# Six-axis laser welding robot arm

**Who and why**
- Small fabrication shops order from our catalogue. They weld steel assemblies by hand, in batches too small for a special machine.
- They need a six-axis robot arm with a laser welding head on its own floor stand. It works in a guarded, light-tight cell.

**Goals**
- 400 machines a year.
- Payload: 5 kg at the tool flange, welding head included.
- Reach: wrist centre at least 1,300 mm from the vertical axis.
- Welds on a table 800 mm high, with the head upright and the wrist 900 to 1,300 mm from the vertical axis.
- Swing of at least 150° each way, to serve tables on three sides.
- Speed: 120°/s on the three main axes, 280°/s on the three wrist axes.
- The focus returns to within 0.1 mm.
- The user's own equipment: up to 18 kg on the upper arm and 19 kg on the turning body.
- The operator changes the optics' protective glass without tools.

**Limits**
- Floor area of the stand: 1,000 x 1,000 mm.
- Mass: 500 kg in all, and 250 kg for the arm without its stand, for a shop hoist.
- ISO 10218-1. Without power every axis holds; the three main axes have hard stops.
- Two shifts a day, among spatter and grinding dust.

**Must fit**
- Laser: 3 kW, 1070 nm, by a fibre with a QBH connector.
- Argon at 2 bar, air at 6 bar and cooling water, in 6 mm tube.
- Separate controller: 230 V three-phase for the motors, 24 V, and RS-485.
- Tool flange ISO 9409-1-40-4-M6.

**Our shop**
- We mill, turn, grind, cut and harden gears, work sheet metal, weld, paint and assemble. Foundries, forges, moulders, extruders, spring makers and electronics firms supply the rest.

# The design

**What the arm has to hold up**

1. **Load cases.** I take the 5 kg payload at 270 mm from the wrist centre, about where a welding head hangs: 5 × 9.81 × 0.27 = 13 N m on roll and bend. With 100 mm of offset from the last axis, that one needs 5 N m. My mass estimates are 9 kg for forearm and wrist, 21 kg for the elbow with its motors, and 20 kg for the lower arm.

**Getting the reach at table height**

2. **Links of 600 and 720 mm on a 390 mm stand.** The forearm runs 120 mm above the elbow, so elbow to wrist is 730 mm. With the lower arm 70° forward, the wrist reaches 150 + 564 + 730 = 1,444 mm. The focus lies 368 mm below the wrist when the head is upright, so an 800 mm table puts the wrist 1,168 mm above the floor. Bolted to the floor, even a straight arm would reach only 1,285 mm at that height. On the stand it reaches 1,437 mm.

**Keeping weight off the elbow**

3. **Elbow driven from the shoulder.** A motor and reducer at the elbow, about 25 kg, would add 25 × 9.81 × 0.564 = 138 N m to the shoulder. I put that drive beside the shoulder drive and use a 170 mm crank and a rod. The price is a linkage that may fold only 70° either way. There, peak torque puts 951 / (0.17 × cos 70°) = 16.4 kN in the rod. Its 25 x 3 mm S355 tube carries 79 MPa, and its bearings are rated 62 kN static.

4. **Springs help the shoulder.** At full lean the arm, payload and 18 kg of equipment ask about 346 N m. Two spring units, anchored 172 mm above the shoulder, pull about 870 N each and return 2 × 870 × 0.172 = 299 N m. Each holds two nested coils of opposite hand.

**One gear train, three times**

5. **Spur gears with a spring-loaded ring.** Bought cycloidal reducers would be smaller. I choose spur trains because our shop cuts and hardens gears, and one design serves three axes. The cases grow to 298 mm across. The ratio is 124/12 × 120/12 = 103.3. Eight springs twist a toothed ring against each main gear with 200 N m, which takes up the output mesh's play until a load against the springs exceeds that. The first mesh is set by shifting the motor.

6. **The waist motor turns with the frame.** On the foot it would stand in the path of the side motors. The waist's main gear is therefore fixed, and its hub has a 74 mm bore for the harness. The motor stands 20° round from the rear, to let the rod come down beside it.

**A slim wrist without motors**

7. **Three 200 W motors behind the elbow.** Two 1.7 kg motors in the wrist would load the elbow with 24 N m and bring wiring into the spatter. Instead, roll has a belt and a spur pair. Bend and turn use concentric shafts, spur gears and bevel gears. Turn is geared only 15:1. At 48:1, like bend, its motor could put 38 N m instead of 12 into the small mitre gears.

**Torque, need against rated (peak)**

- Waist: inertia only, about 60 kg m²; 456 (951) N m reaches full speed in 0.28 s. The crossed roller bearing sees about 8 kN equivalent from 550 N m of static tipping, against 76.8 kN.
- Shoulder: 47 N m with springs, about 80 the other way without payload and equipment, 346 without springs; 456 (951). The lower arm bends at about 20 MPa at peak torque, where the crank's opening weakens it.
- Elbow: about 112 N m; 456 (951).
- Roll: 13 N m; 16 (25).
- Bend: 13 N m; 25 (38). The crown wheel's teeth carry 38 / 0.032 = 1.2 kN at peak.
- Turn: 5 N m; 8 (12). The mitre teeth carry 12 / 0.0114 = 1.05 kN at peak.
- Peak load on the nearer intermediate bearing is about 6 kN, against 10.2 kN static.

**Optics that live with spatter**

8. **A stacked head.** Three milled blocks on centring sleeves hold a 75 mm collimating lens, a mirror cell and a 175 mm focusing lens. A drawer below the focusing lens carries the protective glass, with two thumb screws. Air jets cross the beam under the nozzle; an argon outlet points at the focus.

**Cables, hoses and stops**

9. **Wires inside, laser lines outside.** The harness rises through the waist, enters the lower arm at its pivot and leaves through the elbow. Fibre and hoses hang outside, because a 15 mm shaft fills the 19 mm opening at the forearm's rear end. They don't follow the wrist's whole range, so welding programs must keep within theirs, which is to be measured before release.

10. **Stops that give first.** The waist has a pin in a polyurethane buffer; a hard overrun bends the pin and spares the foot. Polyurethane blocks stop the shoulder at 72°, and buffers stop the fold at 70.5°.

**How it is made**

- Foot, frame, waist and gear covers: sand-cast iron. Lower arm and crank: ductile iron. At 400 a year, sand patterns suit these cored shapes better than large die-casting tools. They need 1.5° draft and flat joint faces.
- Elbow housing and wrist fork: sand-cast A356, as iron would weigh 2.7 times as much out on the arm.
- Main train gears: 16MnCr5, turned, hobbed and case-hardened, with ground bores and seats. The flanks are not ground, so the meshes have room for distortion.
- Stand: S235 plate, cut, bent and welded; its three robot seats are machined afterwards.
- Head: milled and turned 6061, with a copper nozzle.
- Rear cover: moulded PC-ABS.
- Bought: motors with brakes and resolvers, bearings, seals, belts, bevel gears, optics, connectors and levelling mounts.

**Assembly and service**

1. Weld and paint the stand, then machine its seats.
2. Build the waist gearbox, close it with the frame and bolt it to the foot.
3. Lower the arm and crank between the frame's cheeks; add output shafts, gears, covers and motors.
4. Build the upper arm and wrist on a bench, picking the shims. Seat the belts through the window under the drum and tension them by shifting the motors.
5. Hang the upper arm; fit rod and springs.
6. Lay the harness, fit the covers, bolt the arm to the stand and add the head.

The connector tray slides out with its board.

**Check against the brief**

- Payload 5 kg: drive torque suffices to hold it on every axis; acceleration, life and stiffness to be tested. The head must stay within the 5 kg, so it is to be weighed with the hoses it carries.
- Reach 1,300 mm: met, 1,444 mm.
- Table at 800 mm: met, for wrist radii from 817 to 1,437 mm.
- Swing 150°: the waist itself turns 170° each way; whether the loose fibre and hoses follow that far is to be tested.
- Speed: met. The main axes give 2,100 / 103.3 × 6 = 122°/s against 120. The slowest wrist axis, bend, gives 3,000 / 48 × 6 = 375°/s against 280.
- Focus within 0.1 mm: missed as it stands, and the main risk. The wrist's spur play alone is 0.08 / 18 / 4.67 × 460 = 0.44 mm at the focus if the load reverses. Seams should be approached from one side. That alone doesn't secure 0.1 mm: before release, the play must be taken out of the spur and bevel gears of all three wrist axes. To be worked out is how springs can hold these gears in mesh in the little room that the slim wrist leaves; then the return is to be tested.
- Equipment: 18 kg is in the torque sums; its cast pads are left undrilled, so it can't be bolted on yet: threaded holes must be laid out to suit the pads' walls, only 6 mm thick at the front, and added to the model. The 19 kg on the frame would have no mounting face among the gear covers and round walls, so a machined pad of 71 x 57 mm with four M8 holes stands on the side away from the waist's oil plug. Short screws keep spatter out of the holes. With its middle 200 mm from the pad, the equipment pulls each upper screw with 19 × 9.81 × 0.2 / (2 × 0.036) = 518 N. About 100 mm of height are free between the foot and the shoulder motor; anything taller needs a bracket that leads it clear. The pad adds 0.4 kg, out of the arm's spare 25 kg. Strength to be tested.
- Glass without tools: met, as two thumb screws free the drawer.
- Floor area: met, 860 x 830 mm over the feet against 1,000 x 1,000. Full speed needs the four floor anchors.
- Mass: by estimate 453 kg in all against 500, and 225 kg for the arm against 250. That margin is too small to rest on an estimate, so both limits count as met only once the first machine has been weighed.
- Holding and hard stops: every motor has a spring brake, whose holding torque is to be tested, and all three main axes have stops. The elbow's limit its fold against the lower arm, not its angle to the frame. Conformity with ISO 10218-1 is to be tested. One button frees all six brakes, so the upper arm must be slung first. If that is forgotten, the arm falls, so safe release is missed: before the first delivery, the button and the board behind it must be changed to free only one brake at a time. To be worked out are a selector for the six brakes and separate lines on the board, through which the controller can still free them all. Shoulder and elbow still need the sling, and the shoulder must be tied down too, as its springs lift an arm without payload and equipment.
- Two shifts in dust: gears run sealed in oil or grease; life to be tested.
- Laser, gas, controller and flange interfaces: met, with a QBH receiver, 6 mm connections for argon, air and water, sockets for 230 V, 24 V and RS-485, and an ISO 9409-1-40-4-M6 flange. The head's blocks have no water cooling, so their temperature at 3 kW is to be tested.
- Heavy places in the frame and the lower arm's head may hide small voids; the first castings are to be sectioned.
- Not yet changed in the model: it still has the play in the wrist's gears, one button that frees all six brakes, and no threaded holes in the upper arm's equipment pads.

design.py (build123d, millimetres) builds the pieces and their assembly, and ends with product, the parts list, where each made piece names the folder of its shop programs. Its other words: bodies: what moves as one, the first standing still; joins: how the copies of a body hold; joints: a tree, each at 0 in the pose drawn; loops: pins that close a linkage; couples: gears, screws, belts and cables; springs: their two ends; cables: drawn only; order: each copy with the way it comes from, and how far; show: about six seconds of the product at work; yearly: how many are made in a year; spec: the ratings, loads, sizes and flows of such a product; turn: leaves its place by turning; drives: what moves each axis; tools: tool points with their payload; harnesses: wires and cables with their ends, holds and runs, cut to length; tolerances: datums, sizes and fits that matter, by piece. Part 1 of 6:

FILE: design.py
"""Six-axis parallel-link welding robot with a laser head, on a welded stand."""

import functools
import math
from collections import defaultdict, namedtuple
from contextlib import contextmanager

from build123d import *


# ---------------------------------------------------------------- axes and pose
SHOULDER_Y, SHOULDER_Z = -150, 475  # axis 2, from the middle of the mounting face
LOWER_ARM, ELBOW_RISE, FOREARM, FLANGE = 600, 120, 720, 85
CRANK = 170  # short side of the parallelogram
WAIST_POSE, SHOULDER_POSE, BEND_POSE = -6.5, -25, 45

# ---------------------------------------------------------------- shop standards
SLIP, BIG_SLIP, PRESS, BIG_PRESS = 0.04, 0.15, 0.04, 0.09  # off or onto the shaft's diameter
GRIP, SMALL_GRIP = 0.02, 0.008  # on a pressed bearing ring: m5 or k5 on the shaft, N7 in the housing
DOWEL_PLAY, DOWEL_POSITION = 0.03, 0.05  # holes that slide onto a pair of dowels are reamed so much over; the zone in which each hole of a pair lies
EDGE_BREAK = 0.3  # on cut edges that a hand meets
DRAFT = 1.5
LEAN = math.tan(math.radians(DRAFT))
PITCH = {3: 0.5, 4: 0.7, 5: 0.8, 6: 1, 8: 1.25, 10: 1.5, 12: 1.75, 16: 2, 20: 2.5}
CLEAR = {3: 3.4, 4: 4.5, 5: 5.5, 6: 6.6, 8: 9, 10: 11, 16: 18, 20: 22}
CAP_HEAD = {3: (5.5, 2.5), 4: (7, 3), 5: (8.5, 4), 6: (10, 5), 8: (13, 6), 10: (16, 8), 16: (24, 14)}  # ISO 4762: head, key
KEY_W, KEY_L, KEY_SUNK = 6, 12, 3.5  # DIN 6885 A 6 x 6 x 12

# ---------------------------------------------------------------- stand
PLATE_W, PLATE_L, PLATE_T, PLATE_Y, PLATE_TOP = 860, 820, 20, 20, 140
STUDS = [(x, PLATE_Y + y) for y in (-315, 315) for x in (-330, 330)]
ANCHORS, ANCHOR_D = [(x, y) for y in (-165, 130) for x in (-355, 355)], 14  # for floor anchors, which full speed needs
MOUNT = 390  # the mounting face above the floor
PEDESTAL = [(233, 355), (258, 330), (258, -116), (148, -298)]  # corners of one side, from the rear
WALL_T, WALL_R, TOP_T, RIB_T, RIB_L = 6, 8, 25, 10, 150
TOP_CLAMPS, FOOT_CLAMPS = (300, 8), (216, 8, 22.5)  # circles of holes that hold the work on the mill
SPOT_D, SPOT_DEPTH = 60, 1  # the foot's three seats, faced after welding
WALL_H, RIB_H = MOUNT - PLATE_TOP, MOUNT + SPOT_DEPTH - PLATE_TOP - TOP_T

# ---------------------------------------------------------------- foot (z from the mounting face)
FOOT_R, FOOT_LIFT, SKIRT_H, DECK_Z, FOOT_WALL, DECK_T = 225, 8, 88, 114, 9, 13
FOOT_BOLTS, LUG_R, LUG_H = [(0, -245), (-175, 215), (175, 215)], 30, 36
SLEEVE_D, SLEEVE_H, SLEEVE_SUNK = 24, 20, 6
BOSS_R, BOSS_Z = 78, (96, 120)
BOX_W, BOX_Y, BOX_H, HUMP_Y, HUMP_H = 290, 345, 102, 255, 145  # connector box; it rises behind the waist's stop
HATCH_W, HATCH_H = 190, 86
TRAY_T, TRAY_L, TRAY_W, TRAY_Z, BOTTOM_T = 2, 272, 186, 8.5, 1
GASKET_T, GASKET_GAP = 3, 2  # free, and squeezed down to its spacers
TRAY_SCREWS = [(x, z) for x in (-107, 107) for z in (32, 84)]
POWER_AT, SIGNAL_AT, BUTTON_AT, EARTH_AT = (-35, 56), (25, 56), (68, 56), (-80, 62)  # x, z on the tray
POWER_D, SIGNAL_D, BUTTON_D = 44, 25, 16
TERMINAL_T = 0.8  # ring terminals of the earth wires
BOARD_W, BOARD_L, BOARD_T, BOARD_Y, STANDOFF = 174, 108, 1.6, 226, 10
BOARD_HOLES = [*((x, y) for y in (-49, 49) for x in (-82, 82)), (0, -30), (0, 49)]
AXIS_SOCKETS, BUS_SOCKET = [(x, -49.5) for x in range(-65, 66, 26)], (43, 8)  # between their pegs
BATTERY_AT, BATTERY_SPAN = (45, 311), 72
ACCESS_AT, ACCESS_D = (183, 25), 22  # capped hole in the deck

# ---------------------------------------------------------------- main gear train, three times
# z runs outward along the output axis from the robot's middle plane, x toward the motor
MAIN_M, MAIN_Z, PINION_Z, FIRST_M, WHEEL_Z, SHIFT = 2, 120, 12, 1, 124, 0.4
BACKLASH, LAPPED = 0.04, 0.01  # off each gear's teeth, in modules: the spur gears have room for what the quench leaves
# A scissor ring lies beside each main gear. Eight springs turn the two against each other with 200 N m, so that they grip
# the pinion's teeth from both sides and the mesh has no play. They turn the gear the same way as the reaching arm's weight.
SCISSOR_Z, SCISSOR_WEB, SCISSOR_BORE, SCISSOR_R, SCISSOR_COUNT = (110, 118.5), 118, 130, 86, 8
SCISSOR_COIL, SCISSOR_WIRE, SCISSOR_TURNS, SCISSOR_FREE, SCISSOR_FITTED = 13, 2.5, 5.5, 28.5, 23.7
WOUND, WINDING = 360 / MAIN_Z, {1: 1, 2: 1, 3: -1}  # by one tooth, and which way on each axis
GEAR_POCKET = SCISSOR_COIL / 2 + 0.3
LAY = MAIN_M * (MAIN_Z + PINION_Z) / 2  # intermediate shaft
MOTOR = LAY + FIRST_M * (WHEEL_Z + PINION_Z) / 2
GEAR_Z, WEB_Z, WHEEL_AT = (119, 144), (124, 134), (145, 159)
LAY_SEATS, LAY_BEARING = (96, 172), (15, 35, 11)  # NJ 202: 6.2 kN on the nearer one at peak torque
LAY_RACE, LAY_RIBS, LAY_ROLLER, LAY_FLOAT = 19.3, (21.6, 28), 6, 0.2  # its inner race, inner and outer ribs, rollers' length, and end play
CUP_Z, MAIN_BEARING = (91, 185), (90, 125, 23)  # 32918
SEAL = (90, 110, 12)
GEAR_BORE, GEAR_PCD, DRIVE_PCD, DRIVE_DOWEL = 96, 112, 52, (0, 36)
SHAFT_END, SHAFT_FLOOR, SHAFT_TOP, SHAFT_BORE = 73, 98, 184, 75
SEAL_LEAD = (85, 6)  # the cone that leads each shaft into its seal, after DIN 3760: small end, length
ABUTMENT_D, ABUTMENT_Z = 102, (156, CUP_Z[1] - MAIN_BEARING[2])  # a ring gives the outer cone its shoulder
SHIM_T = 0.5  # behind the outer cup; picked to preload the pair
CHEEK, NECK, CHAMBER_FLOOR, BOSS_TOPS, SEAM = 88, 78, 98, (110, 106), 142
CASE, CHAMBER, RIM = (149, 70), (126, 44), (138, 57)  # radii round output and motor
RIM_SEAT, COVER_FLOOR, COVER_TOP, PAD, HUB, HUB_R, CAP_BORE = 161, 162, 171, 180, 193, 76, 112
BEAD = (0.8, 7)  # round the cover, along its seam: how far it stands out, width
PILOT, MOTOR_PCD, MOTOR_SIDE, MOTOR_FLANGE, MOTOR_L = 80, 115, 100, 15, 160
MOTOR_SEAL, MOTOR_SEAL_SEAT = (17, 30, 7), -2  # in each motor's spigot: it keeps the oil from winding and brake
MOTOR_ANGLE = 45  # side motors: below the level, to the rear
OIL_PLUGS = [(45, -92), (45, 92)]  # the upper one fills, the lower one sets the level

# ---------------------------------------------------------------- waist and frame
WAIST_TRAIN = 65  # the waist's train stands this far above the mounting face
WAIST_ANGLE = 20  # its motor stands so far round from the rear, which lets the rod come down beside it
WAIST, WAIST_CHAMBER, WAIST_RIM = (141, 70), (125, 44), (133, 57)
RING_BEARING, RING_PCD, RING_Z = (90, 210, 25), 187, 149  # crossed rollers
WAIST_SEAL = (130, 160, 12)
COLLAR_R, COLLAR_Z, LID_Z, SOLE_Z, CEILING_Z, HUB_TOP, ROOF_Z = 123, 124, 156, 174, 226, 239, 243
NECK_ROWS = [(ROOF_Z, -142, 100, 122), (285, -156, 84, 100), (335, -196, 50, 78), (385, -258, 0, 70)]  # z, front, rear, front corners
THROAT = [(64, ROOF_Z - 0.5), (64, 285), (CHEEK + 1, 362), (CHEEK + 1, 500)]  # one side of the gap between the cheeks
ANCHOR_R, ANCHOR_X, ANCHOR_BORE = 172, 124, 16  # spring lug on each case
LIFT_T, LIFT_EYE, LIFT_SCREWS = 10, (12, 211), [(-17, 160), (17, 160)]  # lifting lugs: y and z from axis 2
STOP_Y, STOP_R, STOP_SEAT, STOP_COLLAR, STOP_THREAD = 190, 180, 144, 8, 18
# An overrun at full speed bends the stop pin inside its buffer, which spares the foot's lug; the pin is then renewed
WAIST_BUFFER = (16, 40, 28)  # bore, outside, length
STOP_LUG_HALF, STOP_LUG_TOP = 10, 132
# At this angle either way the arm's lug meets a block of 95 Shore A polyurethane, which bears 5 MPa at rated torque
# and takes an overrun at full speed in a third of its length
SHOULDER_STOP, SHOULDER_STOP_R = 72, 100
STOP_BLOCK, STOP_X, STOP_FLOOR = (45, 22, 36), 75, 10  # radial, across, long; its middle; what lies under its screw's head
SIDE_PLUG = (-5, 196)  # y, z
# machined pad for the user's equipment, on the side away from that plug: its face, its edges in y and z, and its holes
EQUIPMENT_X, EQUIPMENT_PAD, EQUIPMENT_SCREWS = 152, (-14, 58, 197, 255), [(y, z) for y in (-3, 47) for z in (208, 244)]
FILLER_AT, DRAIN_Y = (-15, 130), 228  # the waist's oil reaches its intermediate wheel
GREASE_DISC = (19.3, 35, 1.5)  # the bearing above that wheel is packed with grease, which this disc keeps in

# ---------------------------------------------------------------- lower arm (z along it, from axis 2)
ARM_ROWS = [(40, 54, -80), (470, 49, -72), (LOWER_ARM, 48, -40)]  # z, half width, front
ARM_BACK, ARM_WALL, ARM_RIB_Y, ARM_RIB_Z = 33, 7, -80, 474
FOLD, FOLD_BUFFER = 70.5, (40, 15)  # the buffers touch at this angle between axes 2 and 3, either way
HUB_RADIUS, HUB_HALF, HUB_ROOM, HUB_BOSS_R, HUB_FACE = 97, 62, 48, 72, 76
HEAD_R, HEAD_FACE, HEAD_GAP = 41, 50.5, 20
SUPPORT_BEARING, SUPPORT_X, SUPPORT_FLOAT = (100, 125, 13), 60, 1
PAD_AT, PAD_SIDE, PAD_Y = (-27, 12), 54, -104  # rubber pad on the hub: x, z
LUG_ANGLE, LUG_HALF = 40, 22  # stop lug, forward of the arm
ARM_CLIP_Z, ARM_CLIP_Y, CLIP_REACH, SADDLE_H = 395, -60, 15, 4.8
ARM_SCREWS, ARM_LEDGE = [(-37, 286), (-37, 311), (-4, 405)], (-86, 90)  # y, z

# ---------------------------------------------------------------- rod and springs
ROD_D, ROD_WALL, EYE_R, EYE_T, EYE_NECK, EYE_SOCKET = 25, 3, 30, 32, 52, 20
ROD_BEARING = (25, 47, 30)  # NNF 5005: 16.4 kN at peak torque with the linkage folded
ROD_HALF, CRANK_BORE = ROD_BEARING[2] / 2, 30
CRANK_WEB = (18, 42)
SPRING_X, SPRING_D, SPRING_BORE = 112, 45, 41
TUBE_TOP, TUBE_L, GLAND_IN, PISTON_Z, PISTON_T, EYE_NUT = 36, 357, 16, 357, 6, (21, 27)
# two shot-peened coils of opposite hand, one inside the other: 870 N at full lean, a stroke of 470 MPa
COIL_D, COIL_WIRE, COIL_TURNS, COIL_FREE = 40, 4.3, 30, 395
INNER_D, INNER_WIRE, INNER_TURNS, INNER_FREE = 30, 3.2, 41, 385
SPRING_SPAN = math.sqrt(LOWER_ARM**2 + ANCHOR_R**2 - 2 * LOWER_ARM * ANCHOR_R * math.cos(math.radians(SHOULDER_POSE)))
COIL_FITTED = PISTON_Z - (SPRING_SPAN - TUBE_TOP - TUBE_L + GLAND_IN)

# ---------------------------------------------------------------- upper arm (y to the rear, from axis 3)
NOSE, DRUM_END, DRUM_R, DRUM_FLAT, DRUM_WALL, DRUM_FLOOR = -182, 68, 92, 47, 6, 1
HOUSING_ROWS = [(59.5, NOSE), (62, -150), (77, -42), (DRUM_R, -6), (DRUM_R, DRUM_END)]  # radius, y
EAR_X, EAR_FACE, TAIL_FACE, TAIL_BORE = (52, 72), 78, 74, 30
SLING_AT, SLING_D, SLING_L = (88, 24), 13, 30  # a slot in each ear, to sling the upper arm: y, z
SIDE_PADS, TOP_PAD = [(69, -128, 132), (81, -50, 140), (81, -50, 112)], (25, -132, 193)  # for the user's equipment: x, y, z; half width, front, top
ELBOW_BEARING, ELBOW_CUP = (25, 47, 15), 57  # 32005
EAR_SEAL, CAP_SEAL, CAP_END = (30, 40, 4), (20, 28, 4), 86.5
FRONT_BEARING, FRONT_SEAT, REAR_BEARING = (80, 100, 10), -159, (60, 78, 10)
SPINDLE_SHOULDER = DRUM_FLOOR - REAR_BEARING[2] - SHIM_T  # a shim on it is picked so that the pair runs without end play
ROLL_M, ROLL_Z, ROLL_TEETH = 0.8, 148, (4, 16)
ROLL_STOP_R, ROLL_SCREW_R, STOP_L, SPINDLE_END = 51, 49, 50, 27
# The roll gears run in grease under a case that keeps it from the belts: both shafts leave by lip seals, and the stop's buffer plugs its own hole
ROLL_ROOM, PINION_ROOM, ROLL_CASE_Y, ROLL_CASE_HALF, CASE_SUNK = 123, 18, (28, 34), 65.5, 3
OUTER_SEAL, PINION_SEAL, HUB_RECESS = (15, 21, 3), (8, 12, 3), (30, 2)
BUSH_D, BUSH_L, BUSH_THROW = 30, 8, 0.1  # the pinion's front bearing sits in an eccentric bush, which is turned to set the mesh
SMALL_BEARING = (8, 22, 7)  # 608
MOTOR_PLATE_T = 12
SMALL_PILOT, SMALL_PCD, SMALL_SIDE, SMALL_L, SMALL_SHAFT = 40, 63, 60, 150, (9, 25)
BELT_PITCH, BELT_W, BELT_Y, PULLEY_FACE = 3, 9, (46.5, 60.3), 11  # GT3
ROLL_SPAN, BEND_SPAN, TURN_SPAN, ROLL_MOTOR_Z = 46.58, 51.87, 52.47, 42  # belts of 180, 270 and 159
Pulley = namedtuple("Pulley", "teeth hole hub hub_l flanged screws")  # screws: how far they stand from the belt's middle
PULLEYS = {
    "Motor pulley": Pulley(16, SMALL_SHAFT[0], 19, 7.5, False, 9.2),
    "Long motor pulley": Pulley(20, SMALL_SHAFT[0], 19, 21.3, False, 23),
    "Roll pulley": Pulley(40, 8, 20, 8.5, True, 10.2),
    "Outer pulley": Pulley(80, 15, 27, 8.5, True, 10.2),
    "Driven pulley": Pulley(20, 8, 15.5, 0, True, 0),
}
BELTS = {4: ("Roll belt", "Motor pulley", "Roll pulley", ROLL_SPAN, BELT_Y[1]), 5: ("Belt", "Long motor pulley", "Outer pulley", BEND_SPAN, BELT_Y[0]), 6: ("Turn belt", "Motor pulley", "Driven pulley", TURN_SPAN, BELT_Y[1])}
FLAT_Y, FLAT_L, FLAT_DEPTH = {n: y - PULLEYS[driven].screws for n, (_, _, driven, _, y) in BELTS.items()}, 6, 0.3  # under the pulleys' screws
# the belts are seated and plucked through a window under the drum and a hole in its far side
WINDOW_Y, WINDOW_W, WINDOW_L, LID_W, LID_L, LID_T = 45, 78, 28, 101, 36, 1
LID_SCREWS, SIGHT_ANGLE = [(-46, WINDOW_Y), (46, WINDOW_Y)], 118
HOOD_Y, HOOD_H, HOOD_WALL, HOOD_FLOOR = DRUM_END + MOTOR_PLATE_T + SMALL_L, 62, 2.5, 3
WELL_R, WELL_WALL, WELL_ROOT = (6.6, 5.5), 2, 1.3  # the screws' wells in the rear cover: mouth and floor, wall, fillet
STAY_X, STAY_END, STAY_SCREWS = (-50, -17), 208, (-43, -31)  # a strip under motor 5 carries the harness's last clamp
TUBE_END, TUBE_D, TUBE_BORE, TUBE_SEAT = -184, (100, 109), 94, 95
TUBE_LOCK_Y, TUBE_GROOVE = TUBE_END - 12, 92.4  # two flush set screws in a groove secure the tube, which is pressed on its spindle

# ---------------------------------------------------------------- wrist (y to the rear, from its centre)
FORK_R, FORK_HALF, FORK_SEAM, FORK_END, FORK_SCREW_Y, SLOT_HALF = 46, 52, 52, 72, 62, 20
CROWN_ROOM, CROWN_FLOOR = 73, 29.5
CROWN_SEAT, MESH_SHIM = 32, 0.3  # a shim behind each crown wheel and each mitre gear is picked to set its mesh
SHIM_SEAT, PULLER_HOLES = CROWN_SEAT - MESH_SHIM, [(-15, 0), (15, 0)]  # two M5 in each crown wheel draw it off
# The cross shaft's mitre gear lies between a needle bearing and a 6901, which take 0.8 and 0.9 kN at peak torque
CROSS_BEARING, CROSS_SEAT, CIRCLIP = (12, 24, 6), 24, (25.2, 1.3, 1.2)  # DIN 472 24 x 1.2: groove, its width, ring
NEEDLE_BEARING_BORE, NEEDLE_BEARING_OD, NEEDLE_BEARING_L, CROSS_NEEDLES = 8, 12, 8, -1  # HK 0808, here and between the two long shafts
NEEDLE_BEARING_NEEDLE, NEEDLE_BEARING_N, NEEDLE_BEARING_WALL = 1.5, 15, 0.5
FLANGE_BEARING, FLANGE_SEAT = (15, 28, 7), 23.5  # 6902 behind the flange's mitre gear: 1.9 kN at peak torque
SLEEVE_PILOT, SLEEVE_SUNK_IN = 33, 1.7  # centres the flange sleeve in the tilt housing
TILT_HALF, TILT_R, TILT_NOSE, BARREL_HALF, BARREL_R, LOCK_Y = 19, 20, 36, 11, 44, -31.5
LOCK_HALF = 3.5  # the notch that gives the sleeve's set screw a level seat
TILT_BEARING, TILT_SEAT, TILT_WAY = (35, 47, 7), 22, 42
TRUNNION_D, TRUNNION_THREAD, TILT_SPIGOT, TILT_GROOVE = TILT_BEARING[0], 6, 38.5, (3, 1.5)  # the spigot centres each trunnion on the tilt housing
TRUNNION_PCD, TRUNNION_DOWEL_R = 23, 13  # four M5 hold the bend trunnion; two dowels carry its torque, 1.5 kN each at peak
TRUNNION_POSITION = 0.015  # the zone for each of their holes, as they are tight in both pieces
SPUR_M, SUN_Z, SIDE_Z, SUN_SHIFT = 1, 14, 36, 0.3
SIDE_X = SPUR_M * (SUN_Z + SIDE_Z) / 2
SIDE_BEARING, SIDE_SEAT, PILOT_SEAT = (10, 22, 6), 40, 56  # 6900: 0.7 kN at peak torque
PINION_BEARING = (10, 22, 13)  # NA 4900, next to each bevel pinion: 1.8 kN at peak torque
SIDE_SPACER = FORK_END - SIDE_SEAT - PINION_BEARING[2] - SIDE_BEARING[2]
BEVEL_M, BEVEL_Z, CROWN_Z, BEVEL_FACE, BEVEL_SHIFT = 1.25, 12, 56, 7, 0.3
CROWN_AT = (CROWN_SEAT - SIDE_X, 38 - SIDE_X)  # front and back, from the apex
MITRE_M, MITRE_Z, MITRE_FACE, MITRE_AT, MITRE_ROOM = 1.5, 18, 6, (9.5, 16), (30, 7.8)  # the room's bore and floor
HEXAGON, HEXAGON_D = 10, 11.6  # under crown wheels and mitre gears: across flats, and as turned
KEEPER_T, KEEPER_SCREWS = 3, [(0, -26), (0, 26)]
BULKHEAD_Y, OUTER_SHAFT, INNER_SHAFT = 112, (120 - FOREARM, 47), (PILOT_SEAT - FOREARM + 0.5, 74.5)
CROSS_PIN_Y = 68
TOOL_PCD = 40  # ISO 9409-1-40-4-M6

# ---------------------------------------------------------------- bracket and head (z from the wrist centre's height)
DISC_D, DISC_PCD, WEB_T, WEB_FACE, WEB_SCREWS = 90, 72, 16, 126, (-9, 9)
HEAD_Y, BLOCK_W, BLOCK_D, BACK_T, BACK_Z = -277, 50, 54, 12, (-214, 16)
WEB_Z_RANGE, WEB_REAR, BACK_SCREWS = (-143, -66), -76, (-130, -104, -78)
WEB_HOLES = [(-211, -74), (-140, -74), (-85, -135)]  # for hose ties: y, z
BLOCK_Z = (-44, -120, -184, -268)  # upper, mirror and focus block
BLOCK_SCREWS, BLOCK_SCREW_X, NOTCH = ((-64, -86, -108), (-176,), (-204,)), 20, 6
SPARE_SCREWS, SPARE_Y = ((-75, -97), (), (-193,)), 17  # they shut the holes for accessories in the blocks' right side
BEAM_D, LENS_D, GLASS_D, CELL_D, PORT_Z, PORT_SIDE, PORT_PITCH = 26, 30, 27.9, 32, -150, 46, 36
# the fibre ends 75 above the first lens; the beam, 15 across, comes to its focus 16 below the gas tube
COLLIMATOR_F, FOCUS_F, GLASS_T = 75, 175, 4.1
DRAWER_Z, DRAWER_H, DRAWER_DEPTH, DRAWER_SCREWS = -252, 13, 44, [(-19, -240), (19, -240)]
# An O-ring clamps the glass and shuts the optics off. It lies captive under a slide ring, which alone rubs on the slot's roof
GLASS_SEAL, GLASS_GAP, SLIDE_T, SLOT_ROOF = (24, 2), 1.65, 2.5, DRAWER_Z + DRAWER_H / 2
GLASS_Z = SLOT_ROOF - SLIDE_T - GLASS_GAP - GLASS_T
BLOCK_BORES, CENTRING_D, CENTRING_SUNK, BLOCK_SEAL, CELL_SEAL = (BEAM_D, BEAM_D, 22), 34, 4, (31.5, 1.5), (29.5, 1.5)
LENS_Z, SLOT_LEAD, ROOF_SINK = BLOCK_Z[2] - 12, 0.8, 23.5
KNIFE_Y, KNIFE_Z, KNIFE_SCREWS, GAS_AT, GAS_TIP = (-12, 35), -299, [(-17, 22), (17, 22)], (28, 27), -352
GAS_D, GAS_BORE, GAS_MOUTH, FOCUS_Z = 10, 7, 6.5, GAS_TIP - 16
JET_D, JET_MOUTH, JETS = 0.8, (1.1, 5), range(-6, 7, 2)

# ---------------------------------------------------------------- bores for the bearings
MAIN_BORE, LAY_BORE, ROD_BORE, ELBOW_BORE = (size[1] - GRIP for size in (MAIN_BEARING, LAY_BEARING, ROD_BEARING, ELBOW_BEARING))
FRONT_BORE, REAR_BORE, TILT_BORE = (size[1] - GRIP for size in (FRONT_BEARING, REAR_BEARING, TILT_BEARING))
SMALL_BORE, CROSS_BORE, NEEDLE_BORE = (d - SMALL_GRIP for d in (SMALL_BEARING[1], CROSS_BEARING[1], NEEDLE_BEARING_OD))
SIDE_BORE = SIDE_BEARING[1] + SLIP / 2  # H7: these rings slide in and are clamped
RING_BORE = RING_BEARING[1] + SLIP
REGISTER = SEAL_LEAD[0] + SLIP  # in arm and crank, for the end of the output shaft
PILOT_BORE = PILOT + 0.12  # the motor is shifted until its pinion runs without play, then bolted
SUPPORT_BORE = SUPPORT_BEARING[1] + SLIP  # this ring floats, as arm and crank are each located by their own shaft


def polar(radius, degrees, about=(0, 0)):
    return about[0] + radius * math.cos(math.radians(degrees)), about[1] + radius * math.sin(math.radians(degrees))


def circle_of(diameter, count, first=0, about=(0, 0)):
    return [polar(diameter / 2, first + 360 * k / count, about) for k in range(count)]


def flank(radii, share, side):
    """A point on the straight flank of a gear case, from the output end (0) to the motor end (1)."""
    normal = side * math.degrees(math.acos((radii[0] - radii[1]) / MOTOR))
    return polar(radii[0] + (radii[1] - radii[0]) * share, normal, (MOTOR * share, 0))


def rim_screws(radii, angles=(72, 115, 158)):
    return [*(polar(radii[0], side * a) for side in (1, -1) for a in angles), *(flank(radii, s, side) for side in (1, -1) for s in (0.42, 0.9)), (MOTOR + radii[1], 0)]


def rim_dowels(radii):
    return [flank(radii, 0.18, side) for side in (1, -1)]


MOTOR_SCREWS = circle_of(MOTOR_PCD, 4, 45, (MOTOR, 0))
WAIST_SCREWS, STOP_AT = rim_screws(WAIST_RIM, (86, 122, 160)), polar(STOP_R, WAIST_ANGLE)  # on the waist cover
WAIST_DOWELS = [polar(WAIST_RIM[0], side * 104) for side in (1, -1)]
WAIST_LAY, WAIST_MOTOR = (polar(radius, 90 - WAIST_ANGLE) for radius in (LAY, MOTOR))  # in the frame
# across the drum, from the forearm's axis: x, z
ROLL_LAY = ROLL_M * (ROLL_Z + PINION_Z) / 2
ROLL_ANGLE = 90 + math.degrees(math.acos((ROLL_LAY**2 + ROLL_MOTOR_Z**2 - ROLL_SPAN**2) / (2 * ROLL_LAY * ROLL_MOTOR_Z)))
ROLL_AT = polar(ROLL_LAY, ROLL_ANGLE)
BUSH_AT = polar(BUSH_THROW, ROLL_ANGLE + 90, ROLL_AT)
CASE_SCREWS, CASE_DOWELS = ([polar(67, a) for a in angles] for angles in ((60, 119, 180, 240, 300), (0, 156)))
SMALL_MOTORS = [(0, ROLL_MOTOR_Z), polar(BEND_SPAN, 210), polar(TURN_SPAN, -30)]  # axes 4, 5 and 6
PLATE_SCREWS = [polar(DRUM_R - 8, a) for a in (12, 90, 168, 228, 312)]
PLATE_DOWELS = [polar(DRUM_R - 8, a) for a in (45, 195)]
HOOD_SCREWS = [(x + math.copysign(16, x), z) for x, z in SMALL_MOTORS]
TRUNNION_SCREWS = [polar(TRUNNION_PCD / 2, side * a) for a in (30, 110) for side in (1, -1)]
TRUNNION_DOWELS = [polar(TRUNNION_DOWEL_R, side * 70) for side in (1, -1)]


# ---------------------------------------------------------------- turned sections
def steps(z, *lands):
    """(radius, z) points from z on. A land is (diameter, the z where it ends); a pair of diameters is a cone."""
    points = []
    for d, end in lands:
        first, last = d if isinstance(d, tuple) else (d, d)
        points += [p for p in ((first / 2, z), (last / 2, end)) if p not in points[-1:]]
        z = end
    return points


def section(outside, inside=None, edge=0.5):
    """Half section of a turned piece, with a lead-in chamfer on each square outer corner."""
    ring = outside + (inside or [(0, outside[0][1]), (0, outside[-1][1])])[::-1]
    points = []
    for a, b, c in zip(ring[-1:] + ring, ring, ring[1:] + ring[:1]):
        u, v = Vector(b) - Vector(a), Vector(c) - Vector(b)
        if b[0] and u.normalized().cross(v.normalized()).Z > 0.99 and min(u.length, v.length) >= 1.9 * edge:
            points += [(p.X, p.Y) for p in (Vector(b) - u.normalized() * edge, Vector(b) + v.normalized() * edge)]
        else:
            points.append(b)
    return points


def tip_d(module, teeth, shift):
    return module * (teeth + 2 + 2 * shift)


def plain_ring(bore, outside, z0, z1, edge=0.3):
    return section(steps(z0, (outside, z1)), steps(z0, (bore, z1)), edge)


# the main trains
MAIN_GEAR = section(steps(GEAR_Z[0], (tip_d(MAIN_M, MAIN_Z, -SHIFT), GEAR_Z[1])), steps(GEAR_Z[0], ((214, 208), WEB_Z[0]), (GEAR_BORE, WEB_Z[1]), ((208, 214), GEAR_Z[1])))
SCISSOR_RING = section(steps(SCISSOR_Z[0], (tip_d(MAIN_M, MAIN_Z, -SHIFT), SCISSOR_Z[1]), (206, WEB_Z[0])), steps(SCISSOR_Z[0], (196, 115), (140, SCISSOR_WEB), (SCISSOR_BORE + 0.1, WEB_Z[0])))
LAY_SHAFT = section(steps(LAY_SEATS[0] + 0.5, (15 + SMALL_GRIP, LAY_SEATS[0] + LAY_BEARING[2]), (20, SCISSOR_Z[0] - 1), (tip_d(MAIN_M, PINION_Z, SHIFT), WHEEL_AT[0]), (20 + PRESS, WHEEL_AT[1]), (19, 161), (15 + SMALL_GRIP, LAY_SEATS[1] - 0.5)))
LAY_WHEEL = plain_ring(20, tip_d(FIRST_M, WHEEL_Z, -SHIFT), *WHEEL_AT, 0.5)
LAY_KEY = 152
OUTPUT_SHAFT = section(steps(SHAFT_END, (SEAL_LEAD[0], NECK - 1), ((SEAL_LEAD[0], 90 + GRIP), NECK - 1 + SEAL_LEAD[1]), (90 + GRIP, 114), (138, SCISSOR_WEB - 0.2), (SCISSOR_BORE, WEB_Z[0]), (GEAR_BORE - SLIP, ABUTMENT_Z[0] - 0.3), ((GEAR_BORE - SLIP, GEAR_BORE - SLIP - 0.6), ABUTMENT_Z[0]), (90 + GRIP, SHAFT_TOP)), steps(SHAFT_END, (0, SHAFT_FLOOR), (SHAFT_BORE, SHAFT_TOP)), 0.8)
ABUTMENT_RING = plain_ring(90 + GRIP + SLIP, ABUTMENT_D, *ABUTMENT_Z)
WAIST_HUB = section(steps(104, (90 - SLIP, RING_Z), (90, SOLE_Z), (138, WAIST_TRAIN + SCISSOR_WEB - 0.2), (SCISSOR_BORE, WAIST_TRAIN + WEB_Z[0]), (GEAR_BORE - SLIP, 201), (90, HUB_TOP - SEAL_LEAD[1]), ((90, SEAL_LEAD[0]), HUB_TOP)), steps(104, ((80, 74), 110), (74, HUB_TOP - 6), ((74, 80), HUB_TOP)), 0.8)
SEAL_RING = plain_ring(90, WAIST_SEAL[0], BOSS_Z[1], RING_Z, 1)
SLEEVE = plain_ring(17, SLEEVE_D - SLIP / 2, -SLEEVE_H / 2, SLEEVE_H / 2, 0.8)
WAIST_STOP = section(steps(-STOP_THREAD, (20, 0), (36, STOP_COLLAR), (WAIST_BUFFER[0], STOP_COLLAR + WAIST_BUFFER[2])))
STOP_PIN = section(steps(-11, (10, 0), (18, STOP_L - 16), (12, STOP_L)))
BUFFER_D, BUFFER_BORE, BUFFER_L, BUFFER_HOLE = 20, 12, 16, 19.5
# covers and pivots
HUB_CAP = section(steps(186, (CAP_BORE - BIG_SLIP, HUB), (148, 195), ((148, 142), 197)), steps(186, (102, HUB), (0, 197)))
CRANK_PIN = section(steps(0.3 - ROD_HALF, (ROD_BEARING[0] + SMALL_GRIP, ROD_HALF), (32, CRANK_WEB[0]), (CRANK_BORE + PRESS, 27), (CRANK_BORE - 2, 33), (CRANK_BORE + PRESS, CRANK_WEB[1])), edge=0.3)  # grooved for a set screw
TAIL_PIN = section(steps(-TAIL_FACE - 3, (34, -TAIL_FACE), (TAIL_BORE + PRESS, -EAR_X[0]), (TAIL_BORE - 0.5, -ROD_HALF), (ROD_BEARING[0] + SMALL_GRIP, ROD_HALF), (ROD_BEARING[0] - SLIP, TAIL_FACE - 0.5)))
TAIL_SLEEVE = plain_ring(ROD_BEARING[0], TAIL_BORE - SLIP, ROD_HALF, TAIL_FACE + 0.3, 0.5)
END_WASHER = plain_ring(CLEAR[8], 31, 0, 4, 0.5)
STUB_SHAFT = section(steps(HEAD_GAP + 1, (20, 36), (17.5, 39), (25 - SLIP, HEAD_FACE + 2), (25 + GRIP, 70), (25, 82), (20, SPRING_X - 8), (12 - SLIP, SPRING_X + 6), (12, SPRING_X + 24)))
ELBOW_SHIM = plain_ring(ELBOW_BEARING[0] + SLIP, EAR_SEAL[0], HEAD_FACE, ELBOW_CUP)  # faced to suit, to preload the elbow
ELBOW_CAP = section(steps(73, (ELBOW_BORE + PRESS, EAR_FACE), (58, CAP_END - 3), ((58, 50), CAP_END)), steps(73, (41, 81), (25.5, CAP_END - CAP_SEAL[2]), (CAP_SEAL[1], CAP_END)))
ANCHOR_PIN = section(steps(SPRING_X - 24, (12, SPRING_X - 6), (12 - SLIP, SPRING_X + 8), (ANCHOR_BORE + PRESS / 2, SEAM), (22, SEAM + 4)))
# spring unit: tube and cap from the upper pin, gland from the tube's lower end, rod and piston from the lower pin
SPRING_TUBE = section(steps(-TUBE_TOP - TUBE_L, (SPRING_D, -TUBE_TOP)), steps(-TUBE_TOP - TUBE_L, (42, -TUBE_TOP - TUBE_L + 18), (SPRING_BORE, -TUBE_TOP - 18), (42, -TUBE_TOP)), 0.3)
SPRING_CAP = section(steps(-TUBE_TOP - GLAND_IN, (42, -TUBE_TOP - 2), (40, -TUBE_TOP), (SPRING_D, -TUBE_TOP + 3), ((SPRING_D, 26), -EYE_NUT[1])))
SPRING_GLAND = section(steps(-6, ((38, SPRING_D), -3), (SPRING_D, 0), (40, 2), (42, GLAND_IN)), steps(-6, (18, GLAND_IN)))
SPRING_ROD = section(steps(EYE_NUT[1], (18 - 0.08, PISTON_Z)))
PISTON = plain_ring(CLEAR[8], SPRING_BORE - 0.4, PISTON_Z, PISTON_Z + PISTON_T, 0.8)
# forearm
FOREARM_TUBE = section(steps(FORK_SEAM - FOREARM, (TUBE_D, TUBE_END)), steps(FORK_SEAM - FOREARM, (TUBE_SEAT, BULKHEAD_Y + 10 - FOREARM), (TUBE_BORE, TUBE_END - 24), (TUBE_SEAT, TUBE_END)))
SPINDLE = section(steps(TUBE_END - 24, (TUBE_SEAT + BIG_PRESS, TUBE_LOCK_Y - 2.6), (TUBE_GROOVE, TUBE_LOCK_Y + 2.6), (TUBE_SEAT + BIG_PRESS, TUBE_END), (SEAL[0], FRONT_SEAT - 10), (80 + GRIP, FRONT_SEAT + 1), ((76, 64), -148), (64, SPINDLE_SHOULDER), (60 + GRIP, ROLL_TEETH[1] - 2), (60, SPINDLE_END)), steps(TUBE_END - 24, ((82, 50), -170), (50, 6), ((19.2, 19), 6.1), (19, SPINDLE_END - 5), (24 - SMALL_GRIP, SPINDLE_END)))
SPINDLE_KEY = 7.5
ROLL_GEAR = section(steps(DRUM_FLOOR, (66, ROLL_TEETH[0]), (tip_d(ROLL_M, ROLL_Z, -SHIFT), ROLL_TEETH[1])), steps(DRUM_FLOOR, (60 + GRIP + SLIP, ROLL_TEETH[1])), 0.3)
ROLL_PINION = section(steps(-5.5, (8 + SMALL_GRIP, DRUM_FLOOR), (tip_d(ROLL_M, PINION_Z, SHIFT), 17), (8, INNER_SHAFT[1] - 1.5), ((8, 6.5), INNER_SHAFT[1])), edge=0.3)
BUSH = section(steps(-BUSH_L, (BUSH_D - SLIP, 0)), edge=0.3)
SHAFT_LEAD = steps(OUTER_SHAFT[1] - 2, ((15, 13), OUTER_SHAFT[1]))  # leads the outer shaft into its seal
BULKHEAD = section(steps(BULKHEAD_Y, (TUBE_SEAT + BIG_PRESS, BULKHEAD_Y + 10)), steps(BULKHEAD_Y, (37 - GRIP, BULKHEAD_Y + 7), (33, BULKHEAD_Y + 10)))
BEND_PINION = section(steps(87, (tip_d(SPUR_M, SUN_Z, SUN_SHIFT), 97), (12, 109), (28, BULKHEAD_Y), (25 + SMALL_GRIP, 136)), steps(87, (8.5, BULKHEAD_Y), (NEEDLE_BORE, FOREARM + OUTER_SHAFT[0]), (15 - PRESS / 2, 136)), 0.3)
TURN_PINION = section(steps(63, (12, 75.5), (tip_d(SPUR_M, SUN_Z, SUN_SHIFT), 85)), steps(63, (8, 85)), 0.3)
SIDE_GEAR = section(steps(0, (tip_d(SPUR_M, SIDE_Z, -SUN_SHIFT), 8), (20, 20)), steps(0, (9, 20)), 0.3)
PINION_SHAFT = section(steps(35, (13, SIDE_SEAT), (10 + SMALL_GRIP, SIDE_SEAT + PINION_BEARING[2] + 1), (9.8, FORK_END - 7), (10 + SMALL_GRIP, 76), (9 + PRESS / 2, 96)), edge=0.3)
BEND_TRUNNION = section(steps(TILT_HALF - 2, (TRUNNION_D - SLIP / 2, TILT_SEAT - 1), (TRUNNION_D, TILT_SEAT + TILT_BEARING[2]), (38, SHIM_SEAT), (HEXAGON_D, 37.7)), edge=0.3)
TURN_TRUNNION = section(steps(13.5, (TRUNNION_D, TILT_SEAT + TILT_BEARING[2]), (38, 31.5)), steps(13.5, (MITRE_ROOM[0], MITRE_AT[1] + 0.6), (CROSS_BORE, CROSS_SEAT - CIRCLIP[1]), (CIRCLIP[0], CROSS_SEAT), (CROSS_BORE, CROSS_SEAT + CROSS_BEARING[2]), (21, 31.5)), 0.3)
CROSS_SHAFT = section(steps(CROSS_NEEDLES + 0.5, (NEEDLE_BEARING_BORE, MITRE_AT[0] + 0.3), (HEXAGON_D, MITRE_AT[1]), (15, CROSS_SEAT - MESH_SHIM), (CROSS_BEARING[0] + SMALL_GRIP, 31.8), (HEXAGON_D, 37.7)), edge=0.3)
TILT_SHIM = section(steps(TILT_HALF - 1.4, (TILT_WAY - 0.5, TILT_SEAT - 0.7), (38, TILT_SEAT)), steps(TILT_HALF - 1.4, (TILT_SPIGOT, TILT_HALF), (TRUNNION_D + SLIP / 2, TILT_SEAT)), 0.2)
FLANGE_SLEEVE = section(steps(FLANGE_SEAT, (32, TILT_NOSE - 3), (30, TILT_NOSE - 1.2), (SLEEVE_PILOT - SLIP / 2, TILT_NOSE + MESH_SHIM), (38, 74)), steps(FLANGE_SEAT, (FLANGE_BEARING[1] - SMALL_GRIP, FLANGE_SEAT + FLANGE_BEARING[2]), (23, 63), (26 - SMALL_GRIP, 68), (30, 74)), 0.3)
TOOL_FLANGE = section(steps(MITRE_AT[0] + 0.3, (HEXAGON_D, MITRE_AT[1]), (FLANGE_BEARING[0], FLANGE_SEAT + 1), (FLANGE_BEARING[0] + SMALL_GRIP, FLANGE_SEAT + FLANGE_BEARING[2] + 1), (16.5, 62), (17 + SMALL_GRIP, 68), (20, 76), (50, FLANGE)), steps(MITRE_AT[0] + 0.3, (0, FLANGE - 5), (25, FLANGE)), 0.3)  # ISO 9409-1-40-4-M6
FLANGE_NUT = section(steps(0, ((18.5, 23), 1), (23, 7)), steps(0, (FLANGE_BEARING[0], 7)), 0.3)
WRIST_CAP = section(steps(45, (CROWN_ROOM + BIG_PRESS, FORK_HALF), (80, FORK_HALF + 1.5), ((80, 72), FORK_HALF + 4)), steps(45, (66, FORK_HALF), (28, FORK_HALF + 4)))
# bracket and head
ADAPTER = section(steps(FLANGE - 4, (25 - SLIP, FLANGE), (DISC_D, 95)), steps(FLANGE - 4, (0, 92), (25, 95)))
INSULATOR = section(steps(92.5, (25 - 0.1, 95), (DISC_D, 101), (32 - 0.1, 103.5)))  # against heat only: its steel screws join the head to the arm
BRACKET_HUB = section(steps(101, (DISC_D - 4, 107), (40, WEB_FACE)), steps(101, (32, 111), (0, WEB_FACE)))
LENS_MOUNT = section(steps(-52, (32, -46), (30, BLOCK_Z[0]), (46, -31), (34, -29), (36, -23)), steps(-52, (BEAM_D, -29), (LENS_D + 0.1, -23)), 0.3)
BARREL = section(steps(-31, (45, 21)), steps(-31, (36, -21), (35, 11), (36, 21)))
FIBRE_SOCKET = section(steps(13, (36, 19), (34, 21), (45, 42), ((45, 39), 50), ((39, 28), 54)), steps(13, (12, 22), ((16, 20), 28), (20, 54)), 0.3)  # QBH receiver
BAYONET_Z, BAYONET_D, BAYONET_PIN, BAYONET_TURN = 46, 24, 2.5, 30
SLEEVE_GROOVE = 1.8  # from the middle
CENTRING_SLEEVE = section(steps(-3.8, (CENTRING_D - SLIP / 2, -SLEEVE_GROOVE - 1), (BLOCK_SEAL[0], 1 - SLEEVE_GROOVE), (CENTRING_D - SLIP / 2, SLEEVE_GROOVE - 1), (BLOCK_SEAL[0], SLEEVE_GROOVE + 1), (CENTRING_D - SLIP / 2, 3.8)), steps(-3.8, (BEAM_D, 3.8)), 0.2)
SLIDE_RING = section(steps(-SLIDE_T - 1.3, (GLASS_SEAL[0] - 0.8, -SLIDE_T), (GLASS_D, -SLOT_LEAD), ((GLASS_D, GLASS_D - 2 * SLOT_LEAD), 0)), steps(-SLIDE_T - 1.3, (21, 0)), 0.2)
NOZZLE_TIP, NOZZLE_CONE = BLOCK_Z[3] - 16, BLOCK_Z[3] - 6
JET_Z, GAS_SOCKET = NOZZLE_TIP - 2, 10
GAS_TOP, GAS_DEPTH = KNIFE_Z + GAS_SOCKET, 58
NOZZLE = section(steps(NOZZLE_TIP, ((20, 32), NOZZLE_CONE), (32, BLOCK_Z[3]), (26, BLOCK_Z[3] + 2), (28, BLOCK_Z[3] + 6)), steps(NOZZLE_TIP, ((15, 22), NOZZLE_CONE), (22, BLOCK_Z[3] + 6)), 0.3)


# ---------------------------------------------------------------- modelling helpers
X, Y, Z = Vector(1, 0, 0), Vector(0, 1, 0), Vector(0, 0, 1)
UP = (Align.CENTER, Align.CENTER, Align.MIN)
DOWN = (Align.CENTER, Align.CENTER, Align.MAX)


def on(origin, z_dir=Z, x_dir=None):
    """A place with its z axis along z_dir."""
    return Location(Plane(origin, x_dir or (Y if abs(Vector(z_dir).X) > 0.99 else X), z_dir))


def side_plane(x, side=1):
    """Sketch plane at side * x that faces outward; its first axis is y."""
    return Plane((side * x, 0, 0), Y, X * side)


def spin(points, plane=Plane.XZ, mode=Mode.ADD):
    """Revolves a half section about the plane's second axis."""
    revolve(plane * Face(Wire.make_polygon(points)), Axis(plane.origin, plane.y_dir), mode=mode)


def bore(places, d, depth):
    """Flat-bottomed holes, down from each place."""
    with Locations(*places):
        Cylinder(d / 2, depth, align=DOWN, mode=Mode.SUBTRACT)


def seat(places, d, height):
    """Counterbores and spot faces, up from each place."""
    with Locations(*places):
        Cylinder(d / 2, height, align=UP, mode=Mode.SUBTRACT)


def lead_in(places, d, size=0.6):
    """45 degree chamfers on the mouths of bores."""
    with Locations(*places):
        Cone(d / 2, d / 2 + size, size, align=DOWN, mode=Mode.SUBTRACT)


def blind(places, d, depth, pilot, beyond):
    """Holes of full size to depth; the pilot drill goes on and ends in its point."""
    end = depth + beyond
    points = [(0, 0), (d / 2, 0), (d / 2, -depth), (pilot / 2, -depth), (pilot / 2, -end), (0, -end - pilot / 2 * math.tan(math.radians(20)))]
    hole = Solid.revolve(Plane.XZ * Face(Wire.make_polygon(points)), 360, Axis.Z)
    with Locations(*places):
        add(hole, mode=Mode.SUBTRACT)


def tapped(places, d, depth):
    blind(places, d, depth, d - PITCH[d], 2 * PITCH[d])


def reamed(places, d, depth):
    blind(places, d, depth, round(d, 1) - 0.2, 1)


def spigot(d, shoulder, end):
    """The half section of what is cut away round a spigot with a lead-in."""
    return [(d / 2, shoulder), (d, shoulder), (d, end), (d / 2 - 0.6, end), (d / 2, end - 0.6)]


def at_height(points, z, frame=Location()):
    return [frame * Pos(x, y, z) for x, y in points]


def from_below(points, z, frame=Location()):
    return [frame * on((x, y, z), -Z) for x, y in points]


def egg(radii, span=MOTOR, grow=0):
    """Two circles, span apart along x, and the tangents between them."""
    big, small = radii[0] + grow, radii[1] + grow
    a = math.degrees(math.acos((big - small) / span))
    with BuildSketch() as outline:
        with BuildLine():
            ThreePointArc(polar(big, a), (-big, 0), polar(big, -a))
            Line(polar(big, -a), polar(small, -a, (span, 0)))
            ThreePointArc(polar(small, -a, (span, 0)), (span + small, 0), polar(small, a, (span, 0)))
            Line(polar(small, a, (span, 0)), polar(big, a))
        make_face()
    return outline.sketch.face()

def rounded(points, radius):
    """A polygon with round corners that faces +z; radius may be a list, one for each corner."""
    radii = radius if isinstance(radius, list) else [radius] * len(points)
    if sum(a[0] * b[1] - a[1] * b[0] for a, b in zip(points, points[1:] + points[:1])) < 0:
        points, radii = points[::-1], radii[::-1]
    with BuildSketch() as outline:
        Polygon(*points, align=None)
        for point, r in zip(points, radii):
            if r:
                fillet(outline.vertices().sort_by_distance((*point, 0))[0], r)
    return outline.sketch.face()


def slab(x0, x1, y0, y1, radius):
    return rounded([(x0, y0), (x1, y0), (x1, y1), (x0, y1)], radius)


def blend(body, radius, *near):
    """Fillets the run of inside corners that passes nearest to each point."""
    sides = defaultdict(list)
    for face in body.faces():
        for edge in face.edges():
            if edge.length > 0.01:
                sides[edge].append(face.normal_at(edge @ 0.5))
    corners = ShapeList(e for e, n in sides.items() if n[0].dot(n[-1]) < 0.95 and n[0].cross(n[1]).dot(e % 0.5) < 0)
    run = [corners.sort_by_distance(spot)[0] for spot in near]
    for edge in run:
        run += [other for other in corners if other not in run and set(other.vertices()) & set(edge.vertices())]
    fillet(run, radius)


def half_tooth(module, teeth, shift, play, radius):
    """Half the angle of an involute tooth at this radius; 20 degrees pressure angle."""
    alpha = math.radians(20)
    there = math.acos(min(1, module * teeth / 2 * math.cos(alpha) / radius))
    return math.degrees((math.pi / 2 + 2 * shift * math.tan(alpha) - play) / teeth + math.tan(alpha) - alpha - math.tan(there) + there)


def tooth_gap(module, teeth, shift, play, foot=1):
    """The outline of one gap, centred on +x, from the root to just past the tips; foot narrows it at the root."""
    root, top = module * (teeth / 2 + shift - 1.25), module * (teeth / 2 + shift + 1.04)
    start = max(root, module * teeth / 2 * math.cos(math.radians(20)))
    radii = [start + (top - start) * share for share in (0, 0.1, 0.3, 0.6, 1)[foot < 1 and start > root :]]
    sides = [[polar(r, side * (180 / teeth - half_tooth(module, teeth, shift, play, r)) * (foot if r < start else 1)) for r in [root, *radii]] for side in (1, -1)]
    with BuildSketch() as gap:
        with BuildLine():
            for points in sides:
                Spline(*points[1:])
                if start > root:
                    Line(*points[:2])
            Line(sides[0][0], sides[1][0])
            Polyline(sides[0][-1], (top + module, 0), sides[1][-1])
        make_face()
    return gap.sketch.face()


def spur_teeth(module, teeth, shift, z0, z1):
    gap = Solid.extrude(Pos(0, 0, z0) * tooth_gap(module, teeth, shift, BACKLASH), (0, 0, z1 - z0))
    with PolarLocations(0, teeth, 180 / teeth):
        add(gap, mode=Mode.SUBTRACT)


def bevel_gear(module, teeth, mate, shift, face, front, back, across=0, web=0):
    """Straight bevel gear with its apex at the origin, between z = front and back, on a hexagon if across is given; a web ties the teeth's heels."""
    cone = math.atan2(teeth, mate)
    length, virtual = module * math.hypot(teeth, mate) / 2, teeth / math.cos(cone)
    along, out = Vector(math.sin(cone), 0, math.cos(cone)), Vector(math.cos(cone), 0, -math.sin(cone))
    toe = 1 - face / length
    tip, root = along * length + out * module * (1 + shift), along * length - out * module * (1.45 - shift)
    nose = [(root.X * toe - abs(root.Z * toe - front), front), (root.X * toe, root.Z * toe)] if teeth > mate else [(root.X * toe, front)]
    centre = along * length - out * module * virtual / 2  # of the back cone
    gap = Solid.make_loft([Plane(centre * k, out, along) * tooth_gap(module * k, virtual, shift, LAPPED, 0.75).outer_wire() for k in (toe - 0.08, 1.2)], True)
    heel = [(p.X, p.Z) for p in ([tip, tip - out * 1.5 * module] if web else [tip])]
    with BuildPart() as gear:
        spin([(0, front), *nose, (tip.X * toe, tip.Z * toe), *heel, (heel[-1][0], back), (0, back)])
        with PolarLocations(0, teeth, 180 / teeth):
            add(gap, mode=Mode.SUBTRACT)
        if web:
            with Locations((0, 0, back)):
                Cylinder(heel[-1][0], web, align=DOWN)
        if across:
            with BuildSketch():
                RegularPolygon(across / 2, 6, major_radius=False)
            extrude(amount=back, mode=Mode.SUBTRACT)
    return gear.part


def flats(across, z0, z1, count=6, first=30):
    """Mills flats on a round."""
    with Locations((0, 0, z0)):
        with PolarLocations(across / 2 + 5, count, first):
            Box(10, 40, z1 - z0, align=UP, mode=Mode.SUBTRACT)


def pulley_flat(d, z):
    flats(d - 2 * FLAT_DEPTH, z - FLAT_L / 2, z + FLAT_L / 2, 1, 0)


def key_outline(d, z):
    with BuildSketch() as outline:
        SlotOverall(KEY_L, KEY_W)
    return Plane((d / 2 - KEY_SUNK, 0, z), Z, X) * outline.sketch.face()


def key_seat(d, z):
    extrude(key_outline(d, z), KEY_W, mode=Mode.SUBTRACT)


def keyway_reach(d):
    return d / 2 + KEY_W - KEY_SUNK + 0.3


def keyway(d, z0, z1):
    with Locations((keyway_reach(d) / 2, 0, z0)):
        Box(keyway_reach(d), KEY_W, z1 - z0, align=UP, mode=Mode.SUBTRACT)


def turned(points):
    with BuildPart() as piece:
        spin(points)
    return piece.part


def coil_spring(outside, wire, length):
    with BuildPart() as coil:
        Cylinder(outside / 2, length, align=UP)
        seat([(0, 0)], outside - 2 * wire, length)
    return coil.part


# ---------------------------------------------------------------- stand
def inside_of(corners, by):
    """The corners of a line that runs on the right of the one given."""
    points = [Vector(p) for p in corners]
    normals = [(b - a).normalized().cross(Z) for a, b in zip(points, points[1:])]
    return [tuple(p + (m + n) * (by / (1 + m.dot(n))))[:2] for p, m, n in zip(points, normals[:1] + normals, normals + normals[-1:])]


def bent_wall(corners):
    """A strip of plate whose outer face runs through the corners, with the inside on its right."""
    bends = len(corners) - 2
    with BuildPart() as wall:
        extrude(rounded(corners + inside_of(corners, WALL_T)[::-1], [0, *[WALL_R + WALL_T] * bends, 0, 0, *[WALL_R] * bends, 0]), WALL_H)
        ends = [wall.edges().filter_by(Axis.Z).sort_by_distance((*corner, 0))[0] for corner in (corners[0], corners[-1])]
        chamfer([*wall.edges().group_by(Axis.Z)[-1], *ends], EDGE_BREAK)
    return wall.part


FRONT_WALL = [*PEDESTAL[1:], *((-x, y) for x, y in PEDESTAL[:0:-1])]
# the rear wall's inner edge meets the flank's, which leaves a vee for the weld
REAR_START = polar(WALL_T, 45, (PEDESTAL[1][0] - WALL_T, PEDESTAL[1][1]))
REAR_BEND = (REAR_START[0] - (PEDESTAL[0][1] - REAR_START[1]), PEDESTAL[0][1])
REAR_WALL = [(-REAR_START[0], REAR_START[1]), (-REAR_BEND[0], REAR_BEND[1]), REAR_BEND, REAR_START]


def make_pedestal_wall():
    return bent_wall(FRONT_WALL)


def make_pedestal_back():
    return bent_wall(REAR_WALL)


def make_pedestal_rib():
    with BuildPart() as rib:
        extrude(rounded([(0, 0), (RIB_L / 3, 0), (RIB_L, RIB_H - 30), (RIB_L, RIB_H), (0, RIB_H)], 0), RIB_T)
    return rib.part


def make_pedestal_top():
    with BuildPart() as top:
        extrude(Plane.XY.offset(SPOT_DEPTH) * rounded(inside_of(FRONT_WALL, WALL_T) + inside_of(REAR_WALL, WALL_T)[1:-1], WALL_R + 4), -TOP_T)
        chamfer(top.edges().group_by(Axis.Z)[-1], EDGE_BREAK)
        seat(FOOT_BOLTS, SPOT_D, SPOT_DEPTH)
        bore(FOOT_BOLTS, 16, TOP_T)
        bore(FOOT_BOLTS[1:], SLEEVE_D, SLEEVE_SUNK)
        bore(at_height(circle_of(*TOP_CLAMPS), SPOT_DEPTH), CLEAR[6], TOP_T)
        bore([(0, 0, SPOT_DEPTH)], 120, TOP_T)  # vent and lifting hole
    return top.part


def make_floor_plate():
    with BuildPart() as plate:
        with BuildSketch():
            with Locations((0, PLATE_Y)):
                RectangleRounded(PLATE_W, PLATE_L, 10)
        extrude(amount=PLATE_T)
        seat(ANCHORS, ANCHOR_D, PLATE_T)
        chamfer(plate.faces().filter_by(Plane.XY).edges(), EDGE_BREAK)
        seat(STUDS, CLEAR[20], PLATE_T)
    return plate.part
